Children of five and up like a toy that is two toys: a robot to pose and fight with, and a sports car to push along the floor. We need a robot that one child can fold by hand into a rolling sports car and back. It must work without tools or batteries.

As a robot it stands on its own feet, turns its head, and moves its arms and legs into poses that stay put. Each hand holds a weapon: one a sword, the other a blaster in see-through red. A spare pair goes in the box. Only the weapons may come off for folding. The car must hold together when it is picked up and pushed.

It is used indoors, gets dropped, and is pulled about by its limbs. A limb may come off under force, but nothing may break, and the child must be able to push the limb back on.

The maker is a plastics moulder with a hand assembly line. Moulds open in a straight line, with as few side cores as possible. Workers have screwdrivers and small presses.

| Item | Target or limit |
|---|---|
| Yearly volume | 100,000 |
| Standing height | 180 to 230 mm |
| Car, length × width × height | at most 230 × 105 × 60 mm |
| Mass, with a weapon in each hand | at most 180 g |
| Weapon held in each hand, in any pose | 5 g |
| Push needed for any folding step | at most 20 N |
| Hand load at a hip or shoulder | 40 N, nothing breaks |
| Standing | stays up on a 5° slope |
| Drop onto a hard floor | 850 mm |
| Life | 1,000 conversions |
| Safety | EN 71-1, over 3 years |

## Design

**What the brief loads**

The figure may weigh 180 g at most; I aim at 145 g. A drop from 850 mm then brings 0.145 × 9.81 × 0.85 = 1.2 J. The other hard cases are 40 N at a hip or shoulder, and a lifted limb that must not sag.

**Decisions**

1. **The robot lies face down to become the car.** Its chest is the nose, its back the roof, its upper arms the doors, and its lower legs the rear body. Folding the body in half at the waist would give a shorter car. But the torso with its roof is about 45 mm deep and a lower leg about 47 mm, so the stack would be some 92 mm high against a limit of 60. Lying straight, the car is about 54 mm high.

2. **The shoulders slide in by 20 mm a side.** With the arms out, the front wheels reach 63.5 mm from the centre, which makes a car 127 mm wide. Shoulders fixed at the inner position, 26.5 mm out, would lie inside the chest shell, which reaches about 41 mm. So each arm sits on a sliding bar. One bar lies above the shoulder line and one below, so that they pass each other: pushed in, each tail goes 16 mm beyond the centre. The bar is 10.6 × 3.4 mm. With 40 N on the ball, 24.5 mm outside the torso, it sees 40 × 24.5 / 20.4 = 48 MPa at the torso's wall. Further in, beside the slit of its sprung tail, the bar is only 7.2 mm wide and sees up to 59 MPa. That calls for acetal, which also slides well on ABS.

3. **The legs slide too, and have no knee.** The thigh runs on as a bar that enters the lower leg by another 20 mm. With legs of fixed length, the doors would have to be 20 mm longer to close the car's flank. They would then hang 81 mm below the shoulder, past the hand's grip at 76 mm. A bending knee would do nothing for the car, and the brief doesn't ask for one. The shin also rocks 7.5° on the bar, so the legs can spread while the soles stay flat, about 52 mm apart between centres.

4. **The nose swings 125° over the head.** A notch in the bonnet fits round the collar when the nose hangs on the chest. In car form a plate behind the head fills that notch. The nose turns on two 2 × 8 mm steel pins pressed into blind seats. The pins are headed, so the springy sides of the nose can't be pulled off them. Studs that stand 0.45 mm above the rubbing face click at both ends of the swing.

5. **Ball joints at hips and shoulders.** Three pinned hinges per joint would mean twelve pins, and a hard pull would break something. A ball pops out and can be pushed back. The hip balls are 8.4 mm, on one acetal axle trapped in the pelvis. The shoulder balls are 7.4 mm.
   - At 40 N the axle sees 40 × 10.3 / 12.6 = 33 MPa where it leaves the pelvis.
   - Each hip jaw is drawn 0.18 mm into the ball. Both mouldings may stray 0.05 mm a side, so at least 0.08 mm of press remains.

6. **Friction holds the poses.** The link masses and joint frictions here are estimates.

   | Joint | Needed | Expected |
   |---|---|---|
   | Hip, leg held level | 28 g × 85 mm + 7 g × 30 mm ≈ 25 mN m | about 70 |
   | Shoulder, arm level with weapon | 13 g × 40 mm + 5 g × 95 mm ≈ 10 mN m | about 40 |
   | Elbow, with weapon | 5 g × 70 mm + 3 g × 25 mm ≈ 4 mN m | 20 or more |

   The elbow gets its friction from an O-ring of 1.5 mm cord in a 1.2 mm gap, a 20% squeeze. Its screw seats on the end of a spigot, so bending the arm can't undo it.

7. **Open grips for the weapons.** The pegs are 5 mm and the grip's bore is 4.8 mm. Its mouth is 4.6 mm, so a peg also clips in from the side. The points of the sword are rounded.

8. **Each wheel has its own stub axle.** A steel axle across the car is out, because the wheels part with the arms and legs. Each 5 mm stub passes through its bearing from inside and is keyed to the wheel by a flat. A screw draws it onto the hub's floor, which sets 0.4 mm of end float. Wheels of 32.5 mm keep the folded feet 2.75 mm off the floor.

9. **The car is locked at its seams.** Friction in the balls alone would let the body sag.
   - Two sprung forks in the left rear half pinch two pegs of the right.
   - A fork in each rear half pinches a pip of the roof.
   - A pip on each door enters an eyelet in the rear half, and their edges lie 0.25 mm apart, so the two soon bear on each other as one beam.

10. **Standing.** From toe to heel the base is about 43 mm long. The body leans 3.5° forward on its ankles to bring the weight to the middle of it.

**Making**

- Every plastic piece is injection moulded. At 100,000 a year this suits thin shells with so much detail. Walls are mostly 1.5 mm and the usual draft is 1°.
- There are 22 different mouldings and 33 moulded pieces, counting the spare weapons. Doors, forearms, rear halves and shin covers are handed. One thigh serves both legs.
- Shells and wheels are ABS. The hip axle and shoulder sliders are acetal. The blaster is polycarbonate, because it must be see-through.
- Side cores are kept to hinge holes and pin seats: four in the torso back, two each in nose and roof, and one in each forearm for the elbow's eye. The thigh's core has two blades that draw first, so that the socket's jaws can spring off the core.
- Bought: twelve 2.2 × 6.5 tapping screws, two 2 × 6 flange screws, four knurled pins and two O-rings.
- There are no cables, motors or batteries.

**Assembly and service**

1. Screw the head to its plate.
2. Push a stub axle through each door and rear half, and screw on its wheel.
3. Lay a thigh bar and a foot into each rear half. Close it with the shin cover and two screws.
4. Screw each forearm to its door over an O-ring. Snap a slider's ball into the door.
5. Lay the hip axle and head into the torso back. Close it with the front and three screws.
6. Pin on the nose, then the roof.
7. Snap on the legs. Push in the arms until their barbs click. Fit the weapons.

Legs, wheels and elbows come apart again with a screwdriver. The pins and slider barbs are meant to stay.

**Check against the brief**

| Target | Verdict |
|---|---|
| Height 180 to 230 mm | Met: about 205 mm |
| Car 230 × 105 × 60 mm | Met: about 207 × 94 × 54 mm |
| Mass 180 g | Not shown: 145 g is my aim; the pieces' masses must be summed from the model |
| 5 g weapon in any pose | To be tested; friction is expected at over three times the need, but at the shoulder's least press it is 40 × 0.06 / 0.16 = 15 mN m against 10 |
| Push 20 N | To be tested; about 8 N expected at the shoulders, 7 to 14 N at the legs; nose, roof and feet are still to be worked out |
| 40 N at hip or shoulder | To be tested: the axle sees 33 MPa, but the slider up to 59 MPa, close to acetal's yield; the sockets are untried. The bar must be thicker, unless the ball lets go first |
| 5° slope | To be tested. With the centre of mass about 110 mm up, the weight shifts 10 mm of the 21 available. Each ankle must then hold about 9 mN m; its friction needs a sum |
| 850 mm drop | To be tested |
| 1,000 conversions | To be tested, with longer leg catches: the bump sits 7.8 mm from the shorter catch's root, so the ABS now strains about 1.5 × 1.5 × 0.8 / 7.8² = 3.0% each time, past yield |
| EN 71-1 | To be tested |
| Car holds together | To be tested; the forks' grip has no figure yet |
| Child refits a limb | To be tested; the push on the ball has no figure yet |
| 100,000 a year | Not shown: cavities and cycle times must be planned; the hand line's labour is not costed |

**Weak spots**

- A hard knock pops a limb off its ball. That protects the joint, but the child has to refit it.
- All holding friction depends on a few tenths of a millimetre of press, so it varies with the mouldings. The sockets stay stressed at rest and may relax. That loss must be worked out before release: at its least press the hip can spare only a fifth.
- A firm push down on the standing robot slides its legs in. Whether the catches are firm enough for play is an open question to the buyer.

design.py (build123d, millimetres) builds the pieces and their assembly, and ends with product, the parts list, where each made piece names the folder of its shop programs. Its other words: bodies: what moves as one, the first standing still; joins: how the copies of a body hold; joints: a tree, each at 0 in the pose drawn; stops: copies that meet at the end of a range; followers: pushed along until they touch; order: each copy with the way it comes from, and how far; show: about six seconds of the product at work; beside: lies by the product; limbs: a latch, tab or flap that bends as part of its piece; yearly: how many are made in a year; spec: the ratings, loads, sizes and flows of such a product; drives: what moves each axis; tools: tool points with their payload. Part 1 of 3:

FILE: design.py
"""Transforming car robot toy: a 205 mm figure in moulded ABS that folds by hand into a sports car."""
import math
from functools import cache
from itertools import pairwise

from build123d import *

# ---------------------------------------------------------------- general
WALL = 1.5
RIB = 1.2
DRAFT = 1
SHELL_DRAFT = 2.5
PRELOAD = 0.18                          # how far each sprung face is drawn into what it grips; mouldings stray 0.05 a side
BEAD_R = 0.8                            # friction beads
SCREW_D, SCREW_L = 2.2, 6.5
PILOT_D, SCREW_HOLE_D = 1.7, 2.4
BOSS_D, WELL_D, WELL_BOSS_D = 4.4, 4.8, 7.2
PIN_D, PIN_L, PIN_OUT = 2, 8, 0.9       # steel hinge pins, and how far they stand out of their lugs
PIN_HEAD = (3.6, 0.8)                   # the nose's pins have heads, which keep its springy wings from being pulled off
KNURLS, KNURL_D, KNURL_Z = 8, 2.25, (3.6, 7.7)      # the knurl bites into a blind seat of the pin's own size
HINGE_HOLE_D = 2.3                      # the lugs run free on the pins, and get their friction from pressing on the knuckles
DOWEL_D, DOWEL_PLAY = 2, 0.25           # moulded locating pegs
HIP_BALL, SHOULDER_BALL = (8.4, 3.9), (7.4, 4)      # diameters of ball and neck
SOCKET_LIP, SOCKET_RIM = 0.24, -2.2
SHOULDER_PRELOAD = 0.16                 # an arm needs less friction than a leg
PEG_D, WEAPON_OUT = 5, 36               # weapon pegs; how far a weapon is taken away

# ---------------------------------------------------------------- trunk: origin at the waist, seam at y = 0
HIP = (18.5, 0, 1.5)
SHOULDER = (46.5, 0, 46)
SHOULDER_TRAVEL = 20
COLLAR_TOP, HOUSING_TOP, HOUSING_X = 58, 51.6, 22
FRONT_Y, BACK_Y = -8, 11                # depths of the torso halves
NOSE_HINGE, NOSE_SWING = (5, 55), 125   # y, z
ROOF_HINGE, ROOF_SWING = (14, 45.5), 27      # y, z
NOSE_LUG_X, NOSE_LUG_T, ROOF_LUG_X, ROOF_LUG_T = 19.4, 2.1, 8.8, 2      # inner faces and thicknesses
KNUCKLE_X, KNUCKLE_Z, KNUCKLE_R = NOSE_LUG_X - 0.2, (52.7, 58.15), 2.7
DETENT_R, DETENT_H, STUD_R = 4.2, 0.45, (0.75, 0.25)      # two studs on each knuckle click into a groove of the nose's lug, one at each end of its swing
DETENT = (DETENT_R * math.sin(math.radians(NOSE_SWING / 2)), NOSE_HINGE[1] + DETENT_R * math.cos(math.radians(NOSE_SWING / 2)))      # y from the hinge, z
HIP_ROD, HIP_ROD_X = (5.4, 4), 13       # depth and height of the axle, and where it tapers to its necks
HIP_BLADE = (12.8, 2, 7)
NECK_D, NECK_SWING = 4.4, 33
NECK_FLANGE_Z = COLLAR_TOP - WALL - 0.2
TORSO_SCREWS = [(0, 12), (-15, 33), (15, 33)]
TORSO_PINS = [(-15, 21.5), (15, 21.5)]
TORSO = [(0, 8), (9, 12.6, 1), (18, 15, 3), (HOUSING_X, 22, 4), (HOUSING_X, HOUSING_TOP, 0.8), (0, HOUSING_TOP)]
PELVIS = [(0, -10.5), (8.2, -7.3), (8.2, 16), (0, 16)]
PELVIS_PLATE = [(0, -10.4), (8.1, -7.2), (8.1, 5), (0, 5)]
PELVIS_BADGE = [(0, -8.6), (5.6, -4.6), (4.3, 2), (0, 2)]
BELLY = [(0, 5.5), (7.6, 5.5), (7.8, 12.8), (16.3, 17.3), (17, 26), (0, 26)]
BELLY_PLATE = [(4, 15), (9, 17.5), (13.5, 23.5), (4, 23.5)]
COLLAR = [(0, 40.5), (13.5, 40.5, 12), (13.5, COLLAR_TOP, 0.8), (0, COLLAR_TOP)]
SHIELD = [(0, 41.3), (6, 42.5, 7), (11.7, 51, 12), (11.7, 57.3, 0.5), (0, 57.3)]
COLLAR_Y, BELLY_Y, PELVIS_Y = -14, -11.5, -10
SLIDER_T, SLIDER_Y, SLIDER_L, SLIDER_PLAY = 3.4, (-4.5, 6.1), 42.5, 0.15
SLIDER_GAP, SLIDER_END, KEEL_END = 0.65, -7, -10.2      # from the ball's axis to the bar; where the bar and the neck under it end
FINGER_T, FINGER_L, FINGER_SLIT = 2.3, 15, 1.1      # a sprung finger at the slider's tail
BARB_Y, BARB_L, BARB_RAMP, RAIL_RISE = 7, 2, 1.5, 0.35      # its barb rides on a rail in the torso and drops off it at both ends
NECK_PAD_X, NECK_PRELOAD = (6.5, 8.1), 0.12      # friction pads
HEAD_SCREW_Z, EAR_Z = 70, 68.5
HELMET_R, HELMET_Y = 9.8, -16.8
JAW = [(0, COLLAR_TOP + 0.15), (8.7, COLLAR_TOP + 0.15, 1), (9.3, 68), (0, 68)]
VISOR = [(0, 59.5), (2.6, 59.5), (7.3, 65.5, 2), (6.6, 70.6, 1), (4.2, 70.2), (0, 67.2)]
CHEEK = [(2.9, COLLAR_TOP + 1.1), (7.7, COLLAR_TOP + 1.1), (7.9, 65)]
BROW = [(0, 71), (4.6, 72), (4.6, 86), (0, 86)]
MASK = [(0, 59.7), (2.4, 60.3), (5.6, 66.2), (0, 66.1)]
JEWEL = [(0, 68.8), (2, 71, 3), (2, 75.5, 3), (0, 78)]
EAR = [(0, 8.1), (4.6, 8.1), (4.3, 10.6), (3.5, 11.2), (2, 11.4), (1.6, 11.7), (0, 11.9)]      # radius, x
CREST_FRONT = [(0, 67.4), (2.6, 70.5), (2.7, 76), (2.1, 86), (0, 86)]
CREST = [(6, 78.4), (6, 80.2), (0, 82.6), (-4.5, 82.4, 2), (-11.9, 79.4, 4), (-17.7, 73.3, 3), (-17.7, 68), (-14, 67), (-12, 75)]
CROWN_LINE, BROW_TICKS_Z, EAR_LINES_Z = (5, 12, 72.6, 73.4), (73.6, 75.2), (-2.5, 2.5)
PLATE_LEDGE = (9.8, 13, 62.3, 63.7)
NOTCH = [(0, 85.2), (7.5, 85.2, 11), (13, 75, 22), (13.8, 64), (13.8, COLLAR_TOP + 0.3), (0, COLLAR_TOP + 0.3)]
PLATE_ARC = [(14.3, 56), (11.2, 71), (6.4, 87)]      # the head plate follows the bonnet
PLATE_T = 1.6

# The nose as it hangs on the chest: control points of its skin, one row for each height.
NOSE_X = (0, 10, 20, 27, 34, 40.3, 41.5, 42.5)
NOSE_Y = {2: (-21.5, -21, -17, -12, -6.5, 3, 14, 44), 16: (-26.5, -25.8, -22.5, -19, -14.5, -5.5, 9, 44),
          29: (-29.5, -28.8, -26, -23.5, -21, -13, 4, 44), 41: (-19.8, -19.6, -18.8, -18.2, -22.5, -17, 2, 44),
          54: (-9, -8.9, -8.5, -8.5, -17, -14, 4, 44), 66: (2, 2, 2, 1.5, -4.5, -3, 13, 46), 78: (10, 10, 10, 9.5, 10, 11, 26, 50)}
NOSE_PLAN = [(0, 30.7), (7.7, 30.7, 11.2), (13.3, 20.2, 22), (14.2, 9), (14.7, -1), (23.5, -7.3, 1), (28.5, -3.4, 2), (35, -6, 4),
             (70, -6), (70, 80), (0, 80)]      # x, forward from the hinge: notch, cowl and wing tips
NOSE_FLOOR = -19                        # the bumper's lower edge, up from the hinge
ARCH, ARCH_R = (0.5, -13), 18           # forward, up from the hinge
GRILLE = [(0, 13.4), (7.7, 13.4, 1), (7.7, 32.6, 7.3), (0, 32.6)]
GRILLE_MESH = [(-6.2, 14.8, 1), (6.2, 14.8, 1), (6.2, 31.1, 6), (-6.2, 31.1, 6)]
INTAKE = [(11, 14.9, 1.2), (30, 19.4, 4), (34.2, 25, 2), (31.9, 27.7, 1.5), (10.9, 22.2, 1.3)]
LAMP = [(18.9, 28.6), (27.4, 30.9, 20), (35.4, 34.4), (35.6, 39.8), (22.2, 37.8)]
LENSES = [((24.9, 34.5), 3.6), ((29.5, 35.6), 2.8), ((33.2, 36.8), 2)]
NOSE_SEAMS = [[(16.4, 26.4), (18.6, 33), (21, 39.2), (29.8, 62)], [(22.4, 39.3), (29.5, 40.4), (36.4, 41.6)], [(9.3, 25.2), (12.5, 25.4), (15.4, 26)],
              [(15.2, 58), (21, 60.3), (26.8, 63.4)], [(33.8, 31), (36.5, 32.8), (38.8, 35.5)]]
MESH_PITCH, MESH_BAR = (2.6, 4.2), 0.4
NOSE_WALL, SEAM_DEPTH, SEAM_W, LAMP_DEPTH, INTAKE_DEPTH, MESH_DEPTH = 1.8, 0.45, 0.9, 0.7, 1.1, 0.45

ROOF_X = (0, 11, 21, 30, 37, 47)
ROOF_Y = {66: (8.5, 8.3, 7.5, 6, 4, 0), 48: (18.5, 18.3, 17.4, 15, 12, 6), 32: (26, 25.8, 24.5, 21.5, 16, 7),
          16: (30, 29.8, 28.8, 26, 21, 12), -4: (30.5, 30.3, 29.5, 27, 23, 15), -18: (29.5, 29.3, 28.7, 26.5, 23, 16),
          -26: (29.6, 29.4, 28.8, 26.8, 23.5, 16), -31: (27.8, 27.6, 27, 25, 22, 15), -42: (27.4, 27.2, 26.5, 24.6, 21.5, 15),
          -58: (20.4, 20.2, 19.5, 17.6, 15, 9), -80: (11.5, 11.3, 10.5, 9, 6, 0)}      # crown
ROOF = [(0, -67), (16.3, -67, 1), (16.3, -25.5, 0.5), (28, -25.5, 1), (28.3, 17, 20), (34.5, 36, 8), (24.5, 46.6, 3), (13, 52.5, 20), (0, 52.5)]
WINDSCREEN = [(0, 19), (23, 19, 4), (30, 36, 6), (21.5, 44.5, 5), (0, 49)]
ENGINE_HATCH = [(0, -62), (12, -62, 3), (12, -35, 3), (0, -35)]
ROOF_RIBS_X, ROOF_RIBS_Z, ROOF_STEP_Z = (-3.2, 3.2), (-59.5, -34), -31
ROOF_PIP, ROOF_PIP_D, ROOF_PIP_END = (13.2, -63.4), 3, 10.8      # x, z; y of the tip
ROOF_ARC = [(3.9, -52.6), (7, -53.8), (9.8, -56.2), (11.6, -60)]
ROOF_PIP_RIB = [(13.2, -62), (13.2, -55.5), (10.4, -54)]
ENGINE_LOUVRES_Z = [-38 - 3.5 * k for k in range(6)]

# ---------------------------------------------------------------- arm: origin at the shoulder ball, x outward
FRONT_WHEEL = (6.5, -8, 9.5)
ELBOW, ELBOW_SWING = (-5, -29), 120     # y, z
BLOCK_X = (-2.2, 5)
DOOR_Y = (-28, -17, -6, 4, 10, 13, 19, 25, 35)
DOOR_X = {8: (12.6, 14, 14.6, 14.7, 14.3, 11.5, 8, 3.3, -6), -18: (12.6, 14, 14.7, 14.8, 14.4, 11.6, 8, 3.3, -6),
          -42: (12.6, 13.9, 14.3, 14.4, 14.2, 11.6, 8, 3.3, -6), -70: (12.6, 13.9, 14.2, 14.3, 14, 11.5, 8, 3.3, -6)}
DOOR_EDGE = [(-8, -51.9, 3), (2, -59, 8), (10.2, -60.8, 0.8), (11, -57.1, 1)]      # in car form it butts on the rear half, which has the same outline
DOOR = [(-18.5, -4), (-18.5, -51.9, 0.8), *DOOR_EDGE, (25.2, -61.3, 0.8), (24.7, -40, 25), (20, -23, 15), (13.5, -13, 3), (13, 1)]
DOOR_TOP = [(-40, -8), (4, -8, 6), (11, -1), (50, -1), (50, 40), (-40, 40)]
DOOR_SEAM = [(-13.5, -49.5), (-13.5, -16), (-9, -12.5), (7.5, -14)]
DOOR_HANDLE, DOOR_SILLS, DOOR_RIB_Z = (3.5, 6.7, -48, -40), [((-18.2, -17, -51.3, -9), 11.3), ((-15.8, -14.8, -50, -9), 11.9)], (-49, -23)
DOOR_TAB = [(13.5, -47), (8, -45), (8, -39.5), (13.5, -37.5)]      # x, z; the forearm's stop
DOOR_PIP, DOOR_PIP_D, DOOR_PIP_END = (4, -54), 3, 10.3      # it enters the eyelet of the rear half
WINDOW = [(13.3, -55.6, 1), (23, -58.4, 1), (22.5, -40.5, 22), (18.3, -24.5, 10), (13.3, -17.5, 0.5)]
SOCKET_BOX = [(-10.3, -9.5), (-10.3, 2.5), (-4.3, 5.8), (-4.3, 13.5, 0.8), (8, 13.5, 1.6), (8, -9.5)]
# The shoulder's socket is a tuning fork that stands in a window of the block; the window's sides stop it when it is overloaded
SOCKET_WINDOW = [(-6.5, -5.2), (-5.4, -6.1), (5.4, -6.1), (6.5, -5.2), (6.5, 4.4), (-3.9, 4.4), (-6.5, 3)]
FORK = [(0, -7), (5.4, -7), (5.4, 2.2), (4, 3.2), (0, 3.2)]
FORK_SLOT = [(0, -7.6), (2.7, -7.6, 2.5), (2.7, 3.8), (0, 3.8)]
BLOCK_POCKET, BLOCK_CORE = (-2.8, 6.5, 5.9, 12), (-9, -7.7, -8, 1.2)
UPPER_ARM = [(-10.5, -6), (-10.5, -18.9), (-2.9, -24), (8, -24), (8, -2), (0, -2)]
UPPER_ARM_ROOM = [(-9, -9.9), (6.5, -9.9), (6.5, -22.5), (-2.5, -22.5), (-9, -18)]
WHEEL_LUG = [(-10.3, -9), (-10.3, -1, 6), (-15, 7, 5), (-11.5, 15, 4), (-4, 14.5, 1), (-3, 5.5), (-6.5, 4), (-6.5, -9)]
EYE_X, EYE_D, SPIGOT_D, EYE_HOLE_D = (4.9, 7.9), 8, 4, 4.25
ELBOW_SCREW_D, ELBOW_SCREW_L, ELBOW_PILOT_D, FLANGE_D = 2, 6, 1.6, 6.5      # it seats on the spigot's end, so that the elbow can't undo it
RING_CORD, RING_GAP = 1.5, 1.2          # an O-ring on the spigot, squeezed 20% behind the eye, gives the friction
FOREARM_Y, HAND_Y = 5.3, -4.3           # half depth; the face that a weapon seats on
FOREARM_FLUTES_Z = (-11.8, -16.3, -20.8)
FOREARM = [(2, -7), (10.3, -7), *[(10.3 - depth, z + way) for z in FOREARM_FLUTES_Z for depth, way in ((0, 0.9), (0.4, 0), (0, -0.9))], (10.3, -23.5), (11, -25), (11, -39), (10.2, -41),
           (1.2, -41), (-0.2, -38.5), (-0.2, -25.5), (1.2, -23.5), *[(1.2 + depth, z - way) for z in FOREARM_FLUTES_Z[::-1] for depth, way in ((0, 0.9), (0.4, 0), (0, -0.9))], (1.2, -8.5)]
FOREARM_PADS = [(2.7, -24), (8.9, -24), (1.5, -38), (9.3, -38)]      # the ejectors' pads on its rim
FOREARM_ROOM = [(3, -8.6), (8.5, -8.6), (8.5, -24.5), (9.4, -26), (9.4, -38.3), (1.4, -38.3), (1.4, -26), (3, -24.5)]
FOREARM_RIM = [(0, 20), (0, -3.5), (3.5, -6.9), (FOREARM_Y, -7.6), (FOREARM_Y, -38.5), (3.5, -41.5), (3.2, -46), (0.5, -47.5), (0.3, -49.5), (-1.6, -50.5), (-1.6, -70)]      # y, z
HAND = [(1.3, -40), (10.1, -40), (10.6, -49, 2), (9.3, -53, 1.2), (1.9, -51.6, 1), (0.4, -48, 2)]
GRIP, GRIP_D = (5.5, -47), 4.8          # x, z
GRIP_OPENING, GRIP_SLIT_W, GRIP_SLIT_L = 4.6, 1.8, 8.2      # a peg also clips in from the side; the slit ends in a full round, so that it starts no crack
FOREARM_DIALS = [(5.8, -12.6), (5.8, -20)]
FOREARM_PANEL = [(6.6, -25.5), (9.4, -27.5), (9.4, -37.5), (7.6, -38.8), (4.8, -35), (4.8, -28)]

# ---------------------------------------------------------------- thigh: origin at the hip ball, z along the bar
BAR_X, BAR_Y, BAR_END = (-3.2, 6.2), 7, -74.5      # the bar's end lies in the shin
BAR_W, BAR_PLAY = BAR_X[1] - BAR_X[0], 0.2
BAR_WALL = 2                            # beside the catches' slits, the bar's front and back walls alone bear a push on the shin
KNEE_DROP, LEG_TRAVEL, KNEE_ROCK = 61, 20, 7.5
THIGH_RIM = [(-3.2, 10), (-5.4, 7.5, 3), (-6.6, 3.5, 4), (-6.9, -8), (-13.2, -19.3, 1), (-10.4, -25, 1), (-12.1, -29.6, 1),
             (-10.9, -34.9, 0.8), (BAR_X[0], -36.2), (BAR_X[0], -90)]
THIGH_FLANK = [(BAR_X[1], -80), (BAR_X[1], -37.6), (7.8, -36.8), (7, -26.2), (5, -25.1), (6, -19.2), (6.6, -14.5), (4.8, -13.7),
               (5.3, -9.2), (8.2, -6.4), (8, 5.8), (3.5, 10)]
THIGH_SIDE = [(0, 9), (7, 9, 4), (10.6, 3.5, 5), (10.6, -5.3, 1), (9.2, -8.3), (9.2, -17.3), (10.8, -20.1, 2), (10.8, -24.3, 2), (9.3, -27.3),
              (10.3, -30.3, 1), (9.8, -34.5, 1), (BAR_Y + 0.1, -36.5), (BAR_Y + 0.1, BAR_END, 0.8), (0, BAR_END)]
THIGH_ROOM_SIDE = [(0, 7.2), (5.6, 7.2, 2.5), (9, 2.8, 3.5), (9, -4.9), (7.6, -7.9), (7.6, -17.8), (9.2, -20.6, 1), (9.2, -23.8, 1), (7.7, -27.1),
                   (8.6, -30.4), (8.4, -32.8), (BAR_Y - BAR_WALL, -33.7), (BAR_Y - BAR_WALL, -88), (0, -88)]
THIGH_ROOM_FLANK = [(BAR_X[1] - WALL, -90), (BAR_X[1] - WALL, -36), (6.2, -35.4), (5.6, -27.2), (3.4, -26), (4.5, -19), (4.9, -15.5), (3.2, -14.7),
                    (3.8, -8.4), (6.6, -5.7), (6.5, 5.1), (2.4, 9), (-20, 9), (-20, -90)]
THIGH_GROOVES = [(-9.4, 2.4), (-11.2, 0.3), (-13, 0.3)]      # z, and the x that each reaches
THIGH_RIB_Z, THIGH_RIB_X = -28.5, -5
YOKE_H, YOKE_GAP = 11, 6.6                  # the hip's socket is a yoke with two thin jaws
SLOT_W, CATCH_T, CATCH_DEPTH, CATCH_SLIT = 4.9, 1.5, 4, 0.9      # catches
CATCH_L = {1: 9, -1: 10}                # the one that holds the leg drawn out is shorter, as the bar's open end gives more
CATCH_TIP_T, CATCH_TIP_R = 1.2, 0.9     # a finger tapers to a round tip, which leaves a wide fillet in the corner of its slit
STOP_RIB_Y, STOP_RIB_T = 6, 3           # half length and thickness of a rib behind the slot's lower end, which stops the drawn-out leg and ties the bar's walls
CATCH_TIP, CATCH_ROOT = 0.9, 3          # from the seated boss's axis to the finger's tip; length of the block that it grows from
CATCH_BUMP, CATCH_RAMP, CATCH_R = 0.8, 1.2, 1      # height, run and crest of a bump with 45 degree flanks, which bears on the seated boss
SHIN_BOSS_D, ROCK_SHIFT = 4.85, 0.55    # the boss in the slot, and how far it moves down the slot as the shin rocks

# ---------------------------------------------------------------- lower leg: origin at sole level under the car's centre line
SHIN_TOP, SHIN_FRONT, SHIN_BACK, SHIN_X, SHIN_SEAM = 62, -20, 8.8, 10, 20
KNEE_Z = SHIN_TOP - WALL / 2
SHIN_SCREWS, SHIN_SCREWS_X = [(0, 54.5), (4, 19)], (SHIN_SEAM, 29)      # y, z; where each boss meets the cover's
SLOT_LOW = SHIN_SCREWS[0][1] - KNEE_Z - KNEE_DROP       # where the shin's boss stands in the bar's slot, leg drawn out
BAR_RIBS_Z, WEDGE_Y, WEDGE_L = (31, 40, 49.3), 5.2, 18      # guides of the bar
BAR_BEAD_Z = 51.4                       # two beads of the cover squeeze the bar 10 below the line that the shin rocks about
RECESS_TOP, RECESS_X, RECESS_RIBS = 42.6, 24.9, [(-11.3, 26.6), (-10, 34)]      # y, z of the ribs' edges; the folded foot lies on the lower one
RECESS_BACK = [(-BAR_Y - 0.1 - WALL, RECESS_TOP), (-BAR_Y - 0.1 - WALL, 26.5), (-3.6, 18)]      # y, z
SHIN_PANEL = [(-8, 52), (-5.5, 53.5), (1.5, 45), (3, 26), (-2.5, 19.5), (-4, 22), (-3.5, 44)]
SHIN_BLISTER = [(-4, 41, 1), (-1.5, 41, 1), (-1, 28, 1), (-4, 27.5, 1), (-8, 31, 3), (-8, 37.5, 3)]
SHIN_RODS = [[(-12.5, 53), (-13.6, 45), (-13.2, 37.5)], [(-13.2, 33.5), (-13.2, 26)], [(-4.8, 19.3), (-2.8, 15.5), (0.5, 13.3)]]
SHIN_EYES = [(-12, 55), (-13, 35.5), (2.5, 12.9)]
SHIN_FINS_Y, SHIN_FINS_Z = [-15 + 1.8 * k for k in range(5)], (17.8, 26.5)
ANKLE, FOOT_W, FOOT_SWING = (18.2, -7.5, 14), 12.8, 90
TRUNNION_D, TRUNNION_L, TRUNNION_PLAY = 3, 2.3, 0.25      # the foot's pivots are moulded on
ANKLE_HALF = FOOT_W / 2 - ANKLE[2] * math.tan(math.radians(0.6))      # the foot's drafted half width at its pivot
ANKLE_CAM, ANKLE_CAM_H = [(-9.5, -1.6), (-7, 0.05), (-7, 4.05), (-9.5, 4.2)], 0.45      # y, z from the ankle; the foot clicks off this ramped pad at both ends of its swing
FOOT_RIM = [(-45, -ANKLE[2]), (-3.8, -ANKLE[2]), (-3.6, -6), (3.5, -2), (3.6, 0), (20, 0)]      # y, z from the ankle
TOE_Y, WELT_H = -24.8, 1.6              # folded, the toe leaves 3 for a nail, which hooks behind the welt
VAMP = [(1.2, 11.4, -24, 5.1), (4, 11, -23.4, 4.9), (6.2, 9.8, -21.4, 4.5), (7.7, 7.6, -18.2, 3.5), (8.7, 4.4, -14, 2)]      # height, width, toe, its radius
TOE_CAP = [(0.3, -14.2), (2.4, -17.4), (4.6, -19.2)]
REAR_WHEEL = (36.3, -8, 38.3)
WELL_X, WELL_R = 34.8, 19.3
KNEE_BADGE = [(-2, 59.4), (4.6, 59), (9, 51.5), (3.6, 43.6), (-2, 43.2)]      # from the seam, z
REAR_NET = [[(-3, 27.4, 110), (-3, 27.4, 88), (-3, 28.5, 66), (-3, 26, 50), (-3, 15.6, 35), (-3, 16, 4), (-3, 15.8, -3.3), (-3, 6, -0.2), (-3, -27, 1.6)],
            [(14, 26.8, 110), (14, 26.8, 88), (14, 27.9, 66), (14, 25.4, 50), (14, 15.1, 35), (14, 15.4, 5), (14, 15, -2.5), (14, 6, 0.6), (14, -27, 2.4)],
            [(28, 25, 110), (28, 25, 88), (28, 26.4, 66), (28, 24, 50), (28, 15, 35), (28, 14, 16), (28, 10.5, 3.8), (28, -1, 3), (28, -27, 10.5)],
            [(39, 20.5, 110), (39, 20.5, 88), (39, 21.5, 68), (39, 20, 53), (39, 14.6, 38), (39, 12.6, 25), (39, 7.5, 12.5), (39, -3, 10.5), (39, -27, 16)],
            [(44, 11, 110), (44, 11, 90), (44.2, 11.5, 72), (44.4, 12, 58), (44.4, 10, 45), (44.4, 7.5, 33), (44.6, 2.5, 20), (44.8, -8, 14.5), (44.4, -27, 18.5)],
            [(44, -10, 110), (44, -10, 96), (44, -10, 85), (44, -10, 76), (44, -10.3, 68), (44, -11, 62), (44, -14, 56), (44, -19, 52), (43.6, -28, 50)],
            [(42.4, y, z) for y, z in ((-23, 110), (-23, 107), (-23.2, 105), (-23.4, 103), (-23.6, 101), (-24, 99), (-25, 97), (-26.5, 95.5), (-29, 94))]]
CAR_DROP = SHOULDER[2] - HIP[2] + KNEE_DROP - LEG_TRAVEL + KNEE_Z      # from the shoulder to the sole in car form
SEAM_GAP = 0.25
DOOR_SEAT = [(y, z + CAR_DROP, *r) for y, z, *r in [(-40, DOOR_EDGE[0][1]), *DOOR_EDGE, (39.4, -65.5), (39.4, -20), (-40, -20)]]
# In car form the lowered forearm passes behind a flange under the door and bolts it, and the window leans on the deck's tab. x, y of the flange's inner edge
FLANGE = [(39.5, -30), (39.5, -19), (37.7, -12), (37.7, 10.6), (27.4, 25), (23.8, 30)]
EYELET, EYELET_R, EYELET_PLAY = (DOOR_PIP[0], DOOR_PIP[1] + CAR_DROP), 3.3, 0.15
DECK_EDGE = [(0.1, -12), (0.1, 32, 0.5), (16.7, 32.5, 1), (16.9, 105)]
DECK_TAB_END = [(16, 92.9), (46, 91.3)]      # x, z; the tab lies under the roof
DECK_GROOVES_Z, FUEL_CAP = (20.5, 28.5), (19.6, 25, 71.5, 78.5)
FUEL_CAP_X = 33                         # its upper edge stands square to the draw, so that the deck keeps a blunt rim there
SCOOP, SCOOP_DEPTH = [(-7.5, 100), (-7.5, 77, 14), (3, 65.5, 6), (13, 69, 5), (13.5, 100)], 1
TAIL_LINE = [(-16.5, 10.8), (-13.5, 9.2), (-11.5, 12.5)]
HEEL_LIP = [(-17.5, -12), (-17.5, 3.8), (-10, 3.8), (-10, -12)]      # y, z
# Pegs of the right half, and the roof's pips, are pinched by forks of two sprung fingers
DECK_PEG, TAIL_PEG, PEG_L = (11.1, 24.5), (-5, 6.2), 3.2      # y, z
SEAM_FORK_X, ROOF_FORK_X, ROOF_FORK_Y = (0.15, 6), (11.2, 17.3), 12.4      # from the tip to the root
FORK_T, FORK_W, WEB_T = 1.5, 3.8, 1.1
HEEL_Y = 11                             # the tail touches the floor here, behind the centre of mass

# ---------------------------------------------------------------- wheel: along z from its open back
WHEEL_D, WHEEL_W, HUB_END, HUB_D, DISC_Z = 32.5, 10.5, -1.3, 7.8, (6, 7.5)
TREADS, SPOKES, RIM_SLOTS = 28, 6, 12
AXLE_D, AXLE_HEAD_D, AXLE_FLAT, JOURNAL_L = 5, 6.8, 2, 3.9      # the flat keys the axle to the hub
BEARING_D, END_FLOAT, HUB_PLAY = 5.25, 0.2, 0.15
HUB_FLOOR = 3                           # a screw draws the axle's end onto it, which sets the end float

# ---------------------------------------------------------------- weapons: origin at the root of the peg
SWORD = [(-1, 8), (-4.5, 11.5, 5), (-5.6, 16, 5), (-5, 19.3), (-7.4, 19.6, 0.8), (-7.5, 22, 1), (-5.6, 25), (-7.2, 27, 0.6), (-6.5, 30.5),
         (-7.7, 32.5, 0.6), (-5.1, 37.5), (-7, 39, 0.6), (-7.6, 44.5, 10), (-7, 50, 0.6), (-2.6, 50, 2.6), (-2.3, 56.6, 3.2), (-8.5, 56.3, 4),
         (-13.6, 53.3, 1.1), (-9.5, 67.5, 20), (1, 75.7, 25), (10.5, 80.3, 20), (19.2, 86.2, 1.2), (16.9, 77.5), (17.5, 76, 1), (15, 71.5), (12.2, 62.8, 0.6),
         (10, 62.5), (9.5, 53), (16.6, 54.6, 0.8), (10.5, 47), (9.5, 41.5), (12.3, 41.2, 0.6), (7, 33.5), (14.3, 36.3, 0.8), (8.5, 28, 10), (5.2, 24.6),
         (8.7, 26, 2), (10.8, 19, 6), (8.2, 11, 4), (6, 8), (5, 1, 0.6), (0, 1)]
SWORD_BLADE = [(-3.5, 27), (-5, 32.5), (-3, 37.5), (-5.3, 44.5), (-5.2, 48.3), (-0.8, 49.5, 3), (-0.6, 58, 4), (-7, 58.5), (-0.8, 68, 20), (15, 77.8),
               (11, 64.2), (8.7, 63.5), (8.2, 52), (5.5, 36), (2, 27)]
SWORD_PANEL = [(-4.5, 59.6), (0, 67, 18), (14, 76.2), (10.6, 65.2), (5.5, 66, 6), (-2.5, 59.4)]
SWORD_SPINE = [(-6.6, 20.6), (-6.4, 22.6), (-3, 28.5, 8), (2.3, 35, 10), (4.6, 46, 12), (8.2, 52, 3), (13.4, 52.7), (9.5, 47.2), (8.6, 41), (9.8, 39.6),
               (5.6, 32.4), (10.8, 33.6), (7.5, 28.3, 8), (1.5, 23.5), (-3, 20.6)]
SWORD_HILT = [(-0.6, 8.6), (-3.9, 11.8, 4.5), (-5, 17, 5), (-2, 23, 6), (4.4, 24.2, 1.2), (5.2, 23.2), (8.3, 25.1, 1.6), (10.1, 19, 5.5), (7.6, 11.3, 3.6), (5.4, 8.6)]
SWORD_PITS = [((9.8, 50.3), 2), ((7, 45), 2.6), ((6.3, 40), 2.6), ((4.3, 35), 2.6), ((-1, 26.7), 3.2), ((-4.2, 23.5), 1.6)]
HILT_SLOT = [(-3.4, 17.6, 0.7), (0.5, 19, 4), (3.8, 23.4, 0.7), (-1.3, 22.2, 4)]
HILT_PITS = [((-2.5, 14.5), 2.4), ((7.4, 21.8), 2.4), ((5.2, 16), 5.6)]
SWORD_PEG_L, BLASTER_PEG_L, BORE_Z = 11, 11.5, 6.5
BARREL = [(0, 28), (3.3, 28), *[(r, 29.7 + 3.4 * k + d) for k in range(4) for r, d in ((3.3, 0), (4.2, 0.7), (4.2, 1.9), (3.3, 2.6))],
          (3, 43.5), (3, 45.7), (4.8, 46.5), (4.8, 51), (3, 59.5), (2.5, 59.8), (2.9, 60.5), (2.7, 62.5), (0, 62.5)]      # radius, x
RECEIVER = [(5, 0.9), (29, 0.9, 0.8), (29, 11.6, 0.8), (5, 11.6)]
BREECH = [(-3.5, 0), (4.5, 0), (9.8, 6.5), (3.5, 13.5), (-4, 13.5), (-7, 9), (-7, 3.8)]
SIGHT_BASE = [(-5.7, 9), (8, 9), (8.5, 13), (10.5, 17), (7.5, 20.5), (3.5, 20.5), (0.5, 16.5), (-2.5, 16.5), (-5.7, 14.5)]
SCOPE = [(0, 8), (2.2, 8), (2.2, 10.5), (3, 11), (3, 12.2), (2.2, 12.7), (2.2, 18.3), (3.1, 18.8), (3.1, 20), (2, 20.6), (2, 22.5), (0, 22.5)]
SCOPE_Z, PRONGS_Z, DIALS_X, VENTS_X = 17, (14, 18), (19.8, 25.2), (9.6, 11.6, 13.6)
BUTT_PEG = [(0, -6), (3.5, -6), (3.4, -8.2), (PEG_D / 2, -8.8), (PEG_D / 2, -15.8), (2, -16.3), (0, -16.3)]      # radius, x
SIGHT_PANEL = [(3.2, 16), (5, 14.5), (8, 15.3), (8.3, 17.5), (6.5, 19.2), (4.3, 18.8)]
MAGAZINE_PANEL = [(29.7, -10.5), (30.6, -14), (25.2, -15.3), (24.2, -11.8)]
MAGAZINE = [(27.6, 1.5), (32, -14.8, 1.2), (24.2, -16.8, 1.2), (18.8, 1.5)]
MAGAZINE_WINDOW = [(24, 0.4), (26.6, -8.8), (24, -9.5), (21.4, 0.4)]

ARM_OUT, ARM_SPREAD, ARM_FORWARD = {-1: 20, 1: -12}, {-1: -12, 1: 1}, {-1: 7, 1: -17}
ELBOW_BEND, GRIP_TURN, TOE_OUT = {-1: 100, 1: 97}, {-1: 66, 1: 35}, {-1: 3, 1: -2}
# Ranges of the balls, from the squared limb: inward and outward, and forward or back about the stub.
# They end a little before the limb meets the trunk, and the shoulder can go on round and round
SHOULDER_TILT, SHOULDER_LEAN, SHOULDER_TURN = (-13, 17), (-25, 32), 180
HIP_TWIST, HIP_SPREAD, HIP_FORWARD, HIP_BACK = 22, 30, 88, 42
STANCE = 3.5                            # it leans forward on its ankles, which brings its weight midway between toes and heels
KNEE_X = sum(BAR_X) / 2
HIP_Z = KNEE_Z + KNEE_DROP * math.cos(math.radians(KNEE_ROCK)) - KNEE_X * math.sin(math.radians(KNEE_ROCK))
WAIST_Z = ANKLE[2] + (HIP_Z - HIP[2] - ANKLE[2]) * math.cos(math.radians(STANCE)) - ANKLE[1] * math.sin(math.radians(STANCE))


# ================================================================ drafted and sculpted solids
def spot(axis, u, v, h):
    """The point at height h along an axis; u and v are the other two coordinates, in the order x, y, z."""
    return Vector(*{"x": (h, u, v), "y": (u, h, v), "z": (u, v, h)}[axis])


def slope(degrees):
    return math.tan(math.radians(degrees))


def both(half):
    """A symmetric outline from its half, which begins and ends on the centre line."""
    whole = half + [(-p[0], *p[1:]) for p in half[-2:0:-1]]
    return [p for k, p in enumerate(whole) if p[0] or not whole[k - 1][1] == p[1] == whole[(k + 1) % len(whole)][1]]


def flipped(outline):
    return [(-p[0], *p[1:]) for p in outline]


def rect(u0, u1, v0, v1, r=0):
    return [(u0, v0, r), (u1, v0, r), (u1, v1, r), (u0, v1, r)]


def corners(outline, inset):
    """Each corner (u, v, radius) of an outline drawn in by inset: start, middle and end of its round, its centre and its turn."""
    points = [complex(*p[:2]) for p in outline]
    hand = math.copysign(1, sum((a.conjugate() * b).imag for a, b in zip(points, points[1:] + points[:1])))
    found = []
    for k, p in enumerate(points):
        come, go = p - points[k - 1], points[(k + 1) % len(points)] - p
        come, go = come / abs(come), go / abs(go)
        turn = math.atan2((go / come).imag, (go / come).real)
        side = math.copysign(1, turn)
        p += 1j * hand * inset * (come + go) / (1 + math.cos(turn))
        r = outline[k][2] if len(outline[k]) > 2 else 0
        r = max(r - inset * hand * side, 0) if r else 0
        start = p - come * r * math.tan(abs(turn) / 2)
        centre = start + 1j * side * come * r
        found.append((start, centre + (start - centre) * complex(math.cos(turn / 2), math.sin(turn / 2)), p + go * r * math.tan(abs(turn) / 2), centre, turn))
    return found


def tiers(axis, outline, *levels):
    """A solid through copies of an outline, each level a (height, inset): flat flanks and conical corners."""
    deepest = [corners(outline, inset) for _, inset in levels]
    outline = [p if all(abs(ring[k][0] - ring[k][3]) > 0.05 for ring in deepest) else p[:2] for k, p in enumerate(outline)]
    rings = [[(*(spot(axis, p.real, p.imag, h) for p in c[:4]), c[4]) for c in corners(outline, inset)] for h, inset in levels]
    about, faces = spot(axis, 1, 0, 0).cross(spot(axis, 0, 1, 0)), []
    for low, high in zip(rings, rings[1:]):
        for k, (a, b) in enumerate(zip(low, high)):
            faces.append(Face(Wire.make_polygon([low[k - 1][2], a[0], b[0], high[k - 1][2]])))
            if a[0] != a[2]:
                faces.append(Face.revolve(Edge.make_line(a[0], b[0]), abs(math.degrees(a[4])), Axis(a[3], about * a[4])))
    for ring in (rings[0], rings[-1]):
        edges = [Edge.make_line(ring[k - 1][2], c[0]) for k, c in enumerate(ring)] + [Edge.make_three_point_arc(*c[:3]) for c in ring if c[0] != c[2]]
        faces.append(Face(Wire(edges)))
    return Solid(Shell(faces))


def prism(axis, outline, root, tip, draft=DRAFT, inset=0, true_at=None):
    """An outline extruded from root to tip, narrowing by the draft; it has its drawn size at the root or at true_at."""
    way, true_at = math.copysign(slope(draft), tip - root), root if true_at is None else true_at
    return tiers(axis, outline, *[(h, inset + (h - true_at) * way) for h in (root, tip)])


def turned(axis, centre, profile):
    """A (radius, height) profile revolved about a line along the axis."""
    section = Face(Wire.make_polygon([spot(axis, centre[0] + r, centre[1], h) for r, h in profile]))
    return Solid.revolve(section, 360, Axis(spot(axis, *centre, 0), spot(axis, 0, 0, 1)))


def post(axis, centre, d, root, tip, draft=0.5, lead=0):
    """A round boss or core pin of diameter d at its root, with a chamfer at its tip."""
    r, way = d / 2 - abs(tip - root) * slope(draft), math.copysign(1, tip - root)
    return turned(axis, centre, [(0, root), (d / 2, root), *([(r, tip - way * lead), (r - lead, tip)] if lead else [(r, tip)]), (0, tip)])


def pilot(axis, centre, mouth, floor, d=PILOT_D, draft=0.6):
    """A cored hole with a lead-in, of diameter d at half its depth."""
    way, taper = math.copysign(1, floor - mouth), abs(floor - mouth) / 2 * slope(draft)
    r = d / 2 + taper
    return turned(axis, centre, [(0, mouth - way), (r + 0.3, mouth - way), (r + 0.3, mouth), (r, mouth + 0.3 * way), (d / 2 - taper, floor), (0, floor)])


def screw_well(axis, centre, outside, seat):
    """The recess for a screw's head from the outside down to its seat, and the hole through the seat's floor."""
    way, r = math.copysign(1, seat - outside), WELL_D / 2
    return turned(axis, centre, [(0, outside), (r + abs(seat - outside) * slope(0.6), outside), (r, seat), (SCREW_HOLE_D / 2, seat),
                                 (SCREW_HOLE_D / 2, seat + way * (WALL + 0.3)), (0, seat + way * (WALL + 0.3))])


def stripe(path, width):
    """The outline of a line of some width."""
    points = [complex(*p) for p in path]
    ways = [(b - a) / abs(b - a) for a, b in zip(points, points[1:])]
    across = [1j * width * (a + b) / abs(a + b) ** 2 for a, b in zip(ways[:1] + ways, ways + ways[-1:])]
    return [(q.real, q.imag) for q in [p + n for p, n in zip(points, across)] + [p - n for p, n in zip(points, across)][::-1]]


def spline(points, t):
    """The point at t (0 to 1) of the cubic curve with these control points."""
    spans = len(points) - 3
    knots = [0, 0, 0, *range(spans + 1), spans, spans, spans]
    k = max(min(int(t * spans), spans - 1), 0)
    row = list(points[k:k + 4])
    for level in (1, 2, 3):
        for j in range(3, level - 1, -1):
            share = (t * spans - knots[k + j]) / (knots[k + j + 4 - level] - knots[k + j])
            row[j] = tuple(a + (b - a) * share for a, b in zip(row[j - 1], row[j]))
    return row[3]


def skin(net, depth, inward):
    """All that lies behind a sculpted surface, taken depth below it; inward is the way that the core draws out."""
    inward, step = Vector(inward), 1e-4
    rows, columns = 5 * len(net), 4 * len(net[0])
    grid = []
    for i in range(rows + 1):
        here, on = ([spline(column, i / rows + d) for column in zip(*net)] for d in (0, step))
        grid.append([])
        for j in range(columns + 1):
            p = Vector(spline(here, j / columns))
            normal = (Vector(spline(on, j / columns)) - p).normalized().cross((Vector(spline(here, j / columns + step)) - p).normalized()).normalized()
            grid[-1].append(p + normal * math.copysign(1, normal.dot(inward)) * depth)
    return Solid.extrude(Face.make_surface_from_array_of_points(grid, tol=0.02, min_deg=3), inward * 120)


def symmetric_net(across, rows):
    return [[(s * x, y, z) for s, part in ((-1, slice(None, 0, -1)), (1, slice(None))) for x, y in list(zip(across, ys))[part]] for z, ys in rows.items()]


@cache
def nose_skin(depth):
    return skin(symmetric_net(NOSE_X, NOSE_Y), depth, (0, 1, 0))


@cache
def roof_skin(depth):
    return skin(symmetric_net(ROOF_X, ROOF_Y), depth, (0, -1, 0))


@cache
def door_skin(depth):
    return skin([[(x, y, z) for x, y in zip(xs, DOOR_Y)] for z, xs in DOOR_X.items()], depth, (-1, 0, 0))


@cache
def rear_skin(depth):
    return skin(REAR_NET, depth, (-1, 0, 0))


def ball_end(x, d, axis):
    """A ball at x on the X axis, slotted from both sides along an axis to keep its wall even."""
    ball = Solid.make_sphere(d / 2, Plane((x, 0, 0), x_dir=spot(axis, 0, 0, 1), z_dir=(1, 0, 0)))
    return ball, [prism(axis, rect(x - 0.8, x + 0.8, -d, d), s * d / 2, s * RIB, 2) for s in (-1, 1)]


def ball_room(d, preload):
    """Seats, lips and lead-ins of two jaws, at +Y and -Y of a ball that comes in from -X. They have the ball's own radius, so that it can't wedge them."""
    r = d / 2
    lip = -math.sqrt(r * r - (r - SOCKET_LIP) ** 2)
    seats = [Solid.make_sphere(r, Plane((0, s * preload, 0), x_dir=(0, s, 0), z_dir=(1, 0, 0))) for s in (-1, 1)]
    way_in = [(0, SOCKET_RIM - 0.1), (r + 0.6, SOCKET_RIM - 0.1), (r, lip - 0.15), (r, 0), (0, 0)]
    mouths = [turned("x", (s * (preload + SOCKET_LIP), 0), way_in) for s in (-1, 1)]
    return [seats[0] & seats[1], mouths[0] & mouths[1]]


def pin_seat(hinge, s, lug_x, lug_t, face):
    """The blind seat of a hinge pin in a knuckle whose end lies at face; its floor stops the pin."""
    return pilot("x", hinge, s * face, s * (lug_x + lug_t + PIN_OUT - PIN_L), PIN_D, 0)


def lug_hole(hinge, s, lug_x, lug_t):
    return pilot("x", hinge, s * (lug_x + lug_t), s * (lug_x - 0.5), HINGE_HOLE_D, 0)


# ================================================================ torso
def slider_passages():
    """The ways of both shoulder sliders through a torso half: the bar and its neck."""
    z, r, ways = SHOULDER[2], SHOULDER_BALL[1] / 2 + SLIDER_PLAY, []
    for s in (-1, 1):
        lane = sorted((z + s * (SLIDER_GAP - SLIDER_PLAY), z + s * (SLIDER_GAP + SLIDER_T + SLIDER_PLAY)))
        bar = rect(*sorted((s * (SHOULDER[0] - SLIDER_L - SHOULDER_TRAVEL - 0.05), s * 26)), *lane)
        ways += [tiers("y", bar, *[(y, abs(y) * slope(0.5)) for y in (SLIDER_Y[0], 0, SLIDER_Y[1] + SLIDER_PLAY)]), post("x", (0, z), 2 * r, s * 15, s * 26, 0),
                 prism("x", rect(-r, r, *sorted((z, z + s))), s * 15, s * 26, 0)]
    return ways


def slider_rail(way, s):
    """A rib along the floor of a lane. The back one keeps the slider's finger bent, and bends it further between the ends of the travel: a detent of 8 N.
    The finger presses the slider against the front one."""
    tail, rest, z = SHOULDER[0] - SLIDER_L, BARB_Y - PRELOAD, SHOULDER[2] + s * (SLIDER_GAP + SLIDER_T / 2)
    home, out, ramp = tail - SHOULDER_TRAVEL + BARB_L, tail + BARB_RAMP, RAIL_RISE / slope(32)
    crest = [(home - BARB_L - 0.5, rest), (home, rest), (home + ramp, rest - RAIL_RISE), (out - ramp, rest - RAIL_RISE), (out, rest), (tail + BARB_L + 0.5, rest)]
    crest = crest if way > 0 else [(crest[0][0], SLIDER_Y[0]), (crest[-1][0], SLIDER_Y[0])]
    plan = [(s * x, y) for x, y in [*crest, (crest[-1][0], way * 15), (crest[0][0], way * 15)]]
    return prism("z", plan, z - 2, z + 2, 0) & prism("y", rect(-30, 30, z - 0.5, z + 0.5), way * 16, 0, 0.5, 0, crest[0][1])


def nose_knuckle(s):
    """A barrel for the pin and an end plate; the lug presses on the ring round the pin and clicks over the two studs."""
    y, z = NOSE_HINGE
    ring = NOSE_LUG_X + PRELOAD
    stud = [(0, KNUCKLE_X), (STUD_R[0], KNUCKLE_X), (STUD_R[0], ring), (STUD_R[1], ring + DETENT_H), (0, ring + DETENT_H)]
    barrel = prism("y", rect(*sorted((s * 12.3, s * (KNUCKLE_X - 1))), KNUCKLE_Z[0], 2 * z - KNUCKLE_Z[0]), 0, y + 2.6, 0.5)
    plate = prism("y", rect(*sorted((s * (KNUCKLE_X - WALL), s * 25)), *KNUCKLE_Z), 0, 2 * y, 0.5) & prism("x", rect(-5, 15, 50, 60), 0, s * KNUCKLE_X, 0)
    studs = [turned("x", (y + way * DETENT[0], DETENT[1]), [(r, s * x) for r, x in stud]) for way in (-1, 1)]
    return barrel.fuse(plate, turned("x", NOSE_HINGE, [(0, s * KNUCKLE_X), (2.2, s * KNUCKLE_X), (1.65, s * ring), (0, s * ring)]), *studs)


def roof_knuckle(s):
    """The roof's lug rides onto two beads on its end, presses on them and comes to lie in the cradle beside it, in line with the pin."""
    (y, z), r, face = ROOF_HINGE, KNUCKLE_R, ROOF_LUG_X - 0.2
    side = [(BACK_Y - 0.3, z - r - 0.2), (y + r, z - r + 0.1, r - 0.2), (y + r, z + r - 0.1, r - 0.2), (BACK_Y - 0.3, z + r + 0.2)]
    knuckle = prism("x", side, -20, 20, 0) & prism("y", rect(*sorted((s * 2.4, s * face)), 30, 60), BACK_Y - 1, 20, 0.5, 0, y)
    bead = [(0, BACK_Y - 0.2), (BEAD_R + 0.02, BACK_Y - 0.2), (BEAD_R, y + 0.2), (BEAD_R - 0.5, y + 1.3), (0, y + 1.3)]
    beads = [turned("y", (s * (ROOF_LUG_X + PRELOAD - BEAD_R), z + way * (r - BEAD_R - 0.15)), bead) for way in (-1, 1)]
    cradle = prism("y", rect(*sorted((s * (face - 0.5), s * (ROOF_LUG_X + ROOF_LUG_T + 0.4))), z - r - 1, z + r + 1), BACK_Y - 0.3, BACK_Y + 1.3)
    return knuckle.fuse(*beads, cradle - post("x", ROOF_HINGE, 2 * r + 0.3, -20, 20, 0))


def knuckle_pocket(s):
    return prism("y", rect(*sorted((s * 13.7, s * (KNUCKLE_X - WALL))), NOSE_HINGE[1] - 0.9, NOSE_HINGE[1] + 0.9), -1, NOSE_HINGE[0] - 2.4)


def torso_seats(s):
    return [pin_seat(NOSE_HINGE, s, NOSE_LUG_X, NOSE_LUG_T, NOSE_LUG_X + PRELOAD), pin_seat(ROOF_HINGE, s, ROOF_LUG_X, ROOF_LUG_T, ROOF_LUG_X - 0.2)]


def hip_rod(grow=0):
    (half, high), r = (size / 2 + grow for size in HIP_ROD), 1.2 + grow
    return [(-half, 0.05 - high, r), (0, -high), (half, 0.05 - high, r), (half, high - 0.05, r), (0, high), (-half, high - 0.05, r)]


@cache
def torso_outside(way):
    """The skin of a torso half; way is -1 for the front, 1 for the back."""
    with BuildPart() as half:
        add(prism("y", both(TORSO), 0, FRONT_Y if way < 0 else BACK_Y, SHELL_DRAFT))
        add(prism("y", both(COLLAR), 0, COLLAR_Y if way < 0 else BACK_Y, SHELL_DRAFT))
        add(prism("y", both(PELVIS), 0, way * 7, SHELL_DRAFT))
        if way < 0:
            add(tiers("y", both(BELLY), (FRONT_Y + 3, 0), (BELLY_Y + 1.2, 0.25), (BELLY_Y, 1.3)))
            add(tiers("y", both(PELVIS_PLATE), (-5, 0.15), (PELVIS_Y + 1.5, 0.3), (PELVIS_Y, 1.5)))
            add(tiers("y", both(PELVIS_BADGE), (PELVIS_Y + 0.3, 0.1), (PELVIS_Y - 1.2, 1.4)))
            add(prism("y", both(SHIELD), COLLAR_Y + 0.3, COLLAR_Y - 1.3, 6))
            add(prism("y", both(SHIELD), COLLAR_Y - 1.5, COLLAR_Y - 0.7, 45, 1.2), mode=Mode.SUBTRACT)
            for outline in (BELLY_PLATE, flipped(BELLY_PLATE)):
                add(prism("y", outline, BELLY_Y + 0.2, BELLY_Y - 0.6, 30))
        else:
            add(prism("y", rect(-12, 12, ROOF_HINGE[1] + 7.6, COLLAR_TOP - 0.6, 0.6), BACK_Y - 0.3, BACK_Y + 2.4, SHELL_DRAFT))       # cowl
            add([knuckle(s) for knuckle in (nose_knuckle, roof_knuckle) for s in (-1, 1)])
    return half.part


def torso_wells():
    return [screw_well("y", at, COLLAR_Y, -WALL) for at in TORSO_SCREWS]

def neck_pads():
    """One under the collar bears on the neck's flange and two on top bear on the jaw; the collar's wall between them is the spring."""
    under = prism("y", rect(-4, 4, NECK_FLANGE_Z - NECK_PRELOAD, COLLAR_TOP - 1), COLLAR_Y + 1, 0, 0.3, 0, 0)
    return [under, *[prism("y", rect(*sorted(s * x for x in NECK_PAD_X), COLLAR_TOP - 1, JAW[0][1] + NECK_PRELOAD), 0, -3) for s in (-1, 1)]]


def torso_half(way):
    floor, z = (FRONT_Y if way < 0 else BACK_Y) - way * WALL, SHOULDER[2]
    with BuildPart() as room:
        add(prism("y", both(TORSO), -way, floor, SHELL_DRAFT, WALL, 0))
        add(prism("y", both(COLLAR), -way, COLLAR_Y + WALL if way < 0 else floor, SHELL_DRAFT, WALL, 0))
        add(prism("y", both(PELVIS), -way, way * (7 - WALL), SHELL_DRAFT, WALL, 0))
        if way < 0:
            add(prism("y", both(BELLY), -4, BELLY_Y + WALL, SHELL_DRAFT, WALL + 0.3))
            add(prism("y", both(PELVIS_PLATE), -4, PELVIS_Y + WALL, SHELL_DRAFT, WALL + 0.4))
    with BuildPart() as fittings:       # bosses, slider guides and ribs
        deep = way * 15
        rib, reach = SLIDER_GAP - SLIDER_PLAY, SLIDER_GAP + SLIDER_T + SLIDER_PLAY
        for low, high, top in ((z + reach, z + reach + RIB, 0), (z - reach - RIB, z - reach, 0), (z - rib, z + rib, way * (SHOULDER_BALL[1] / 2 + 0.3))):
            add(prism("y", rect(-24, 24, low, high), deep, top, 0.5, 0, 0))
        tail = SHOULDER[0] - SLIDER_L
        for s in (-1, 1):
            lane = sorted((z + s * rib, z + s * (reach + RIB / 2)))
            for x in (tail + BARB_L + 0.1, tail - SHOULDER_TRAVEL - 0.1 - RIB):       # the stops
                add(prism("y", rect(*sorted((s * x, s * (x + RIB))), *lane), deep, 0, 0.5, 0, 0))
            add(slider_rail(way, s))
            add(prism("y", rect(-8, 8, HIP[2] + s * 3 - RIB / 2, HIP[2] + s * 3 + RIB / 2), deep, way, 0.5, 0, way))
        for at in TORSO_SCREWS:
            add(prism("y", rect(at[0] - RIB / 2, at[0] + RIB / 2, at[1], at[1] + 9), deep, way * 3, 0.5, 0, way * 3))
            add(post("y", at, (WELL_BOSS_D if way < 0 else BOSS_D) + 0.25, deep, 0))
        for at in TORSO_PINS:
            add(post("y", at, BOSS_D if way < 0 else DOWEL_D + 1, deep, 0))
    with BuildPart() as half:
        add(torso_outside(way))
        add(room.part - fittings.part, mode=Mode.SUBTRACT)
        add(slider_passages(), mode=Mode.SUBTRACT)
        if way < 0:
            add(neck_pads())
        add(Pos(0, 0, HIP[2]) * prism("x", hip_rod(0.05), -10, 10, 0), mode=Mode.SUBTRACT)
        add(post("z", (0, 0), NECK_D + 0.25, COLLAR_TOP - 3, COLLAR_TOP + 1, 0), mode=Mode.SUBTRACT)
    return half.part


@cache
def make_torso_front():
    with BuildPart() as front:
        add(torso_half(-1))
        add(torso_wells(), mode=Mode.SUBTRACT)
        add([pilot("y", at, 0, -5, DOWEL_D + DOWEL_PLAY) for at in TORSO_PINS], mode=Mode.SUBTRACT)
    return front.part


@cache
def make_torso_back():
    with BuildPart() as back:
        add(torso_half(1))
        add([pilot("y", at, 0, BACK_Y - WALL) for at in TORSO_SCREWS], mode=Mode.SUBTRACT)
        add([post("y", at, DOWEL_D, 0.2, -3, 0.5, 0.4) for at in TORSO_PINS])
        add([hole for s in (-1, 1) for hole in (*torso_seats(s), knuckle_pocket(s))], mode=Mode.SUBTRACT)
    return back.part


@cache
def make_hip_axle():
    """A flattened rod with a ball at each end; the blade at its middle is shut in between ribs of the pelvis."""
    neck, wide = HIP_BALL[1] / 2, HIP_ROD[0] / 2 + 0.6
    taper = [(wide, HIP_ROD_X - 1), (neck - 0.3, HIP_ROD_X + 2)]
    with BuildPart() as axle:
        add(prism("x", hip_rod(), -HIP[0], HIP[0], 0))
        add(turned("x", (0, 0), [(0, -taper[1][1]), *[(r, -x) for r, x in taper[::-1]], *taper, (0, taper[1][1])]), mode=Mode.INTERSECT)
        Box(*HIP_BLADE)
        for s in (-1, 1):
            ball, cores = ball_end(s * HIP[0], HIP_BALL[0], "y")
            add([post("x", (0, 0), HIP_BALL[1], s * (HIP_ROD_X - 1), s * HIP[0], 0), ball])
            add(cores, mode=Mode.SUBTRACT)
    return axle.part


@cache
def make_shoulder_slider():
    """Origin at the ball. The bar lies above the ball's axis, so that two sliders pass each other. It is pushed into the shut torso, where its barb snaps behind the stop."""
    low, high, r, (front, back), tail = SLIDER_GAP, SLIDER_GAP + SLIDER_T, SHOULDER_BALL[1] / 2, SLIDER_Y, -SLIDER_L
    plan = [(tail, front, 1), (tail, back), (tail + BARB_RAMP, BARB_Y), (tail + BARB_L, BARB_Y), (tail + BARB_L, back), (SLIDER_END, back, 2.5), (SLIDER_END, front, 1)]
    gusset = [(KEEL_END, 0), (KEEL_END, high), (SLIDER_END, high), (SLIDER_END + 3.2, r - 0.5), (SLIDER_END + 3.2, 0)]
    with BuildPart() as slider:
        add(prism("z", plan, low, high, 0.5))
        add(prism("z", rect(tail - 2, tail + FINGER_L, back - FINGER_T - FINGER_SLIT, back - FINGER_T, 0.5), high + 1, low - 1, 0.5, 0, low), mode=Mode.SUBTRACT)
        add(post("x", (0, 0), 2 * r, KEEL_END, 0, 0))
        add(prism("y", gusset, -3, 3, 0) & prism("z", rect(-20, 0, -r, r), 0, high + 1, 0.5))
        ball, cores = ball_end(0, SHOULDER_BALL[0], "z")
        add(ball)
        add(cores, mode=Mode.SUBTRACT)
    return slider.part


# ================================================================ head
def helmet(inset, flare):
    """A dome toward the face and a cone toward the plate, about the head screw's line."""
    r, z = HELMET_R - inset, HEAD_SCREW_Z
    shoulder, tip = Vector(r - 0.1, -5, z), Vector(0, HELMET_Y + inset, z)
    dome = Edge.make_spline([shoulder, (r * 0.71, -5 + (tip.Y + 5) * 0.71, z), tip], [(-0.03, -1, 0), (-1, 0, 0)])
    rest = Wire.make_polygon([tip, (0, 15, z), (r + 15 * slope(flare), 15, z), (r, 0, z), shoulder], close=False)
    return Solid.revolve(Face(Wire([dome, *rest.edges()])), 360, Axis((0, 0, z), (0, 1, 0))).rotate(Axis((0, 0, z), (0, 1, 0)), 90)


def plate_front(depth=PLATE_T):
    """All that lies in front of the head plate's back, less depth."""
    low, mid, high = (Vector(-30, y - depth, z) for y, z in PLATE_ARC)
    side = [Edge.make_three_point_arc(low, mid, high), *Wire.make_polygon([high, (-30, high.Y, 110), (-30, -40, 110), (-30, -40, 30), (-30, low.Y, 30), low], close=False).edges()]
    return Solid.extrude(Face(Wire(side)), (60, 0, 0))
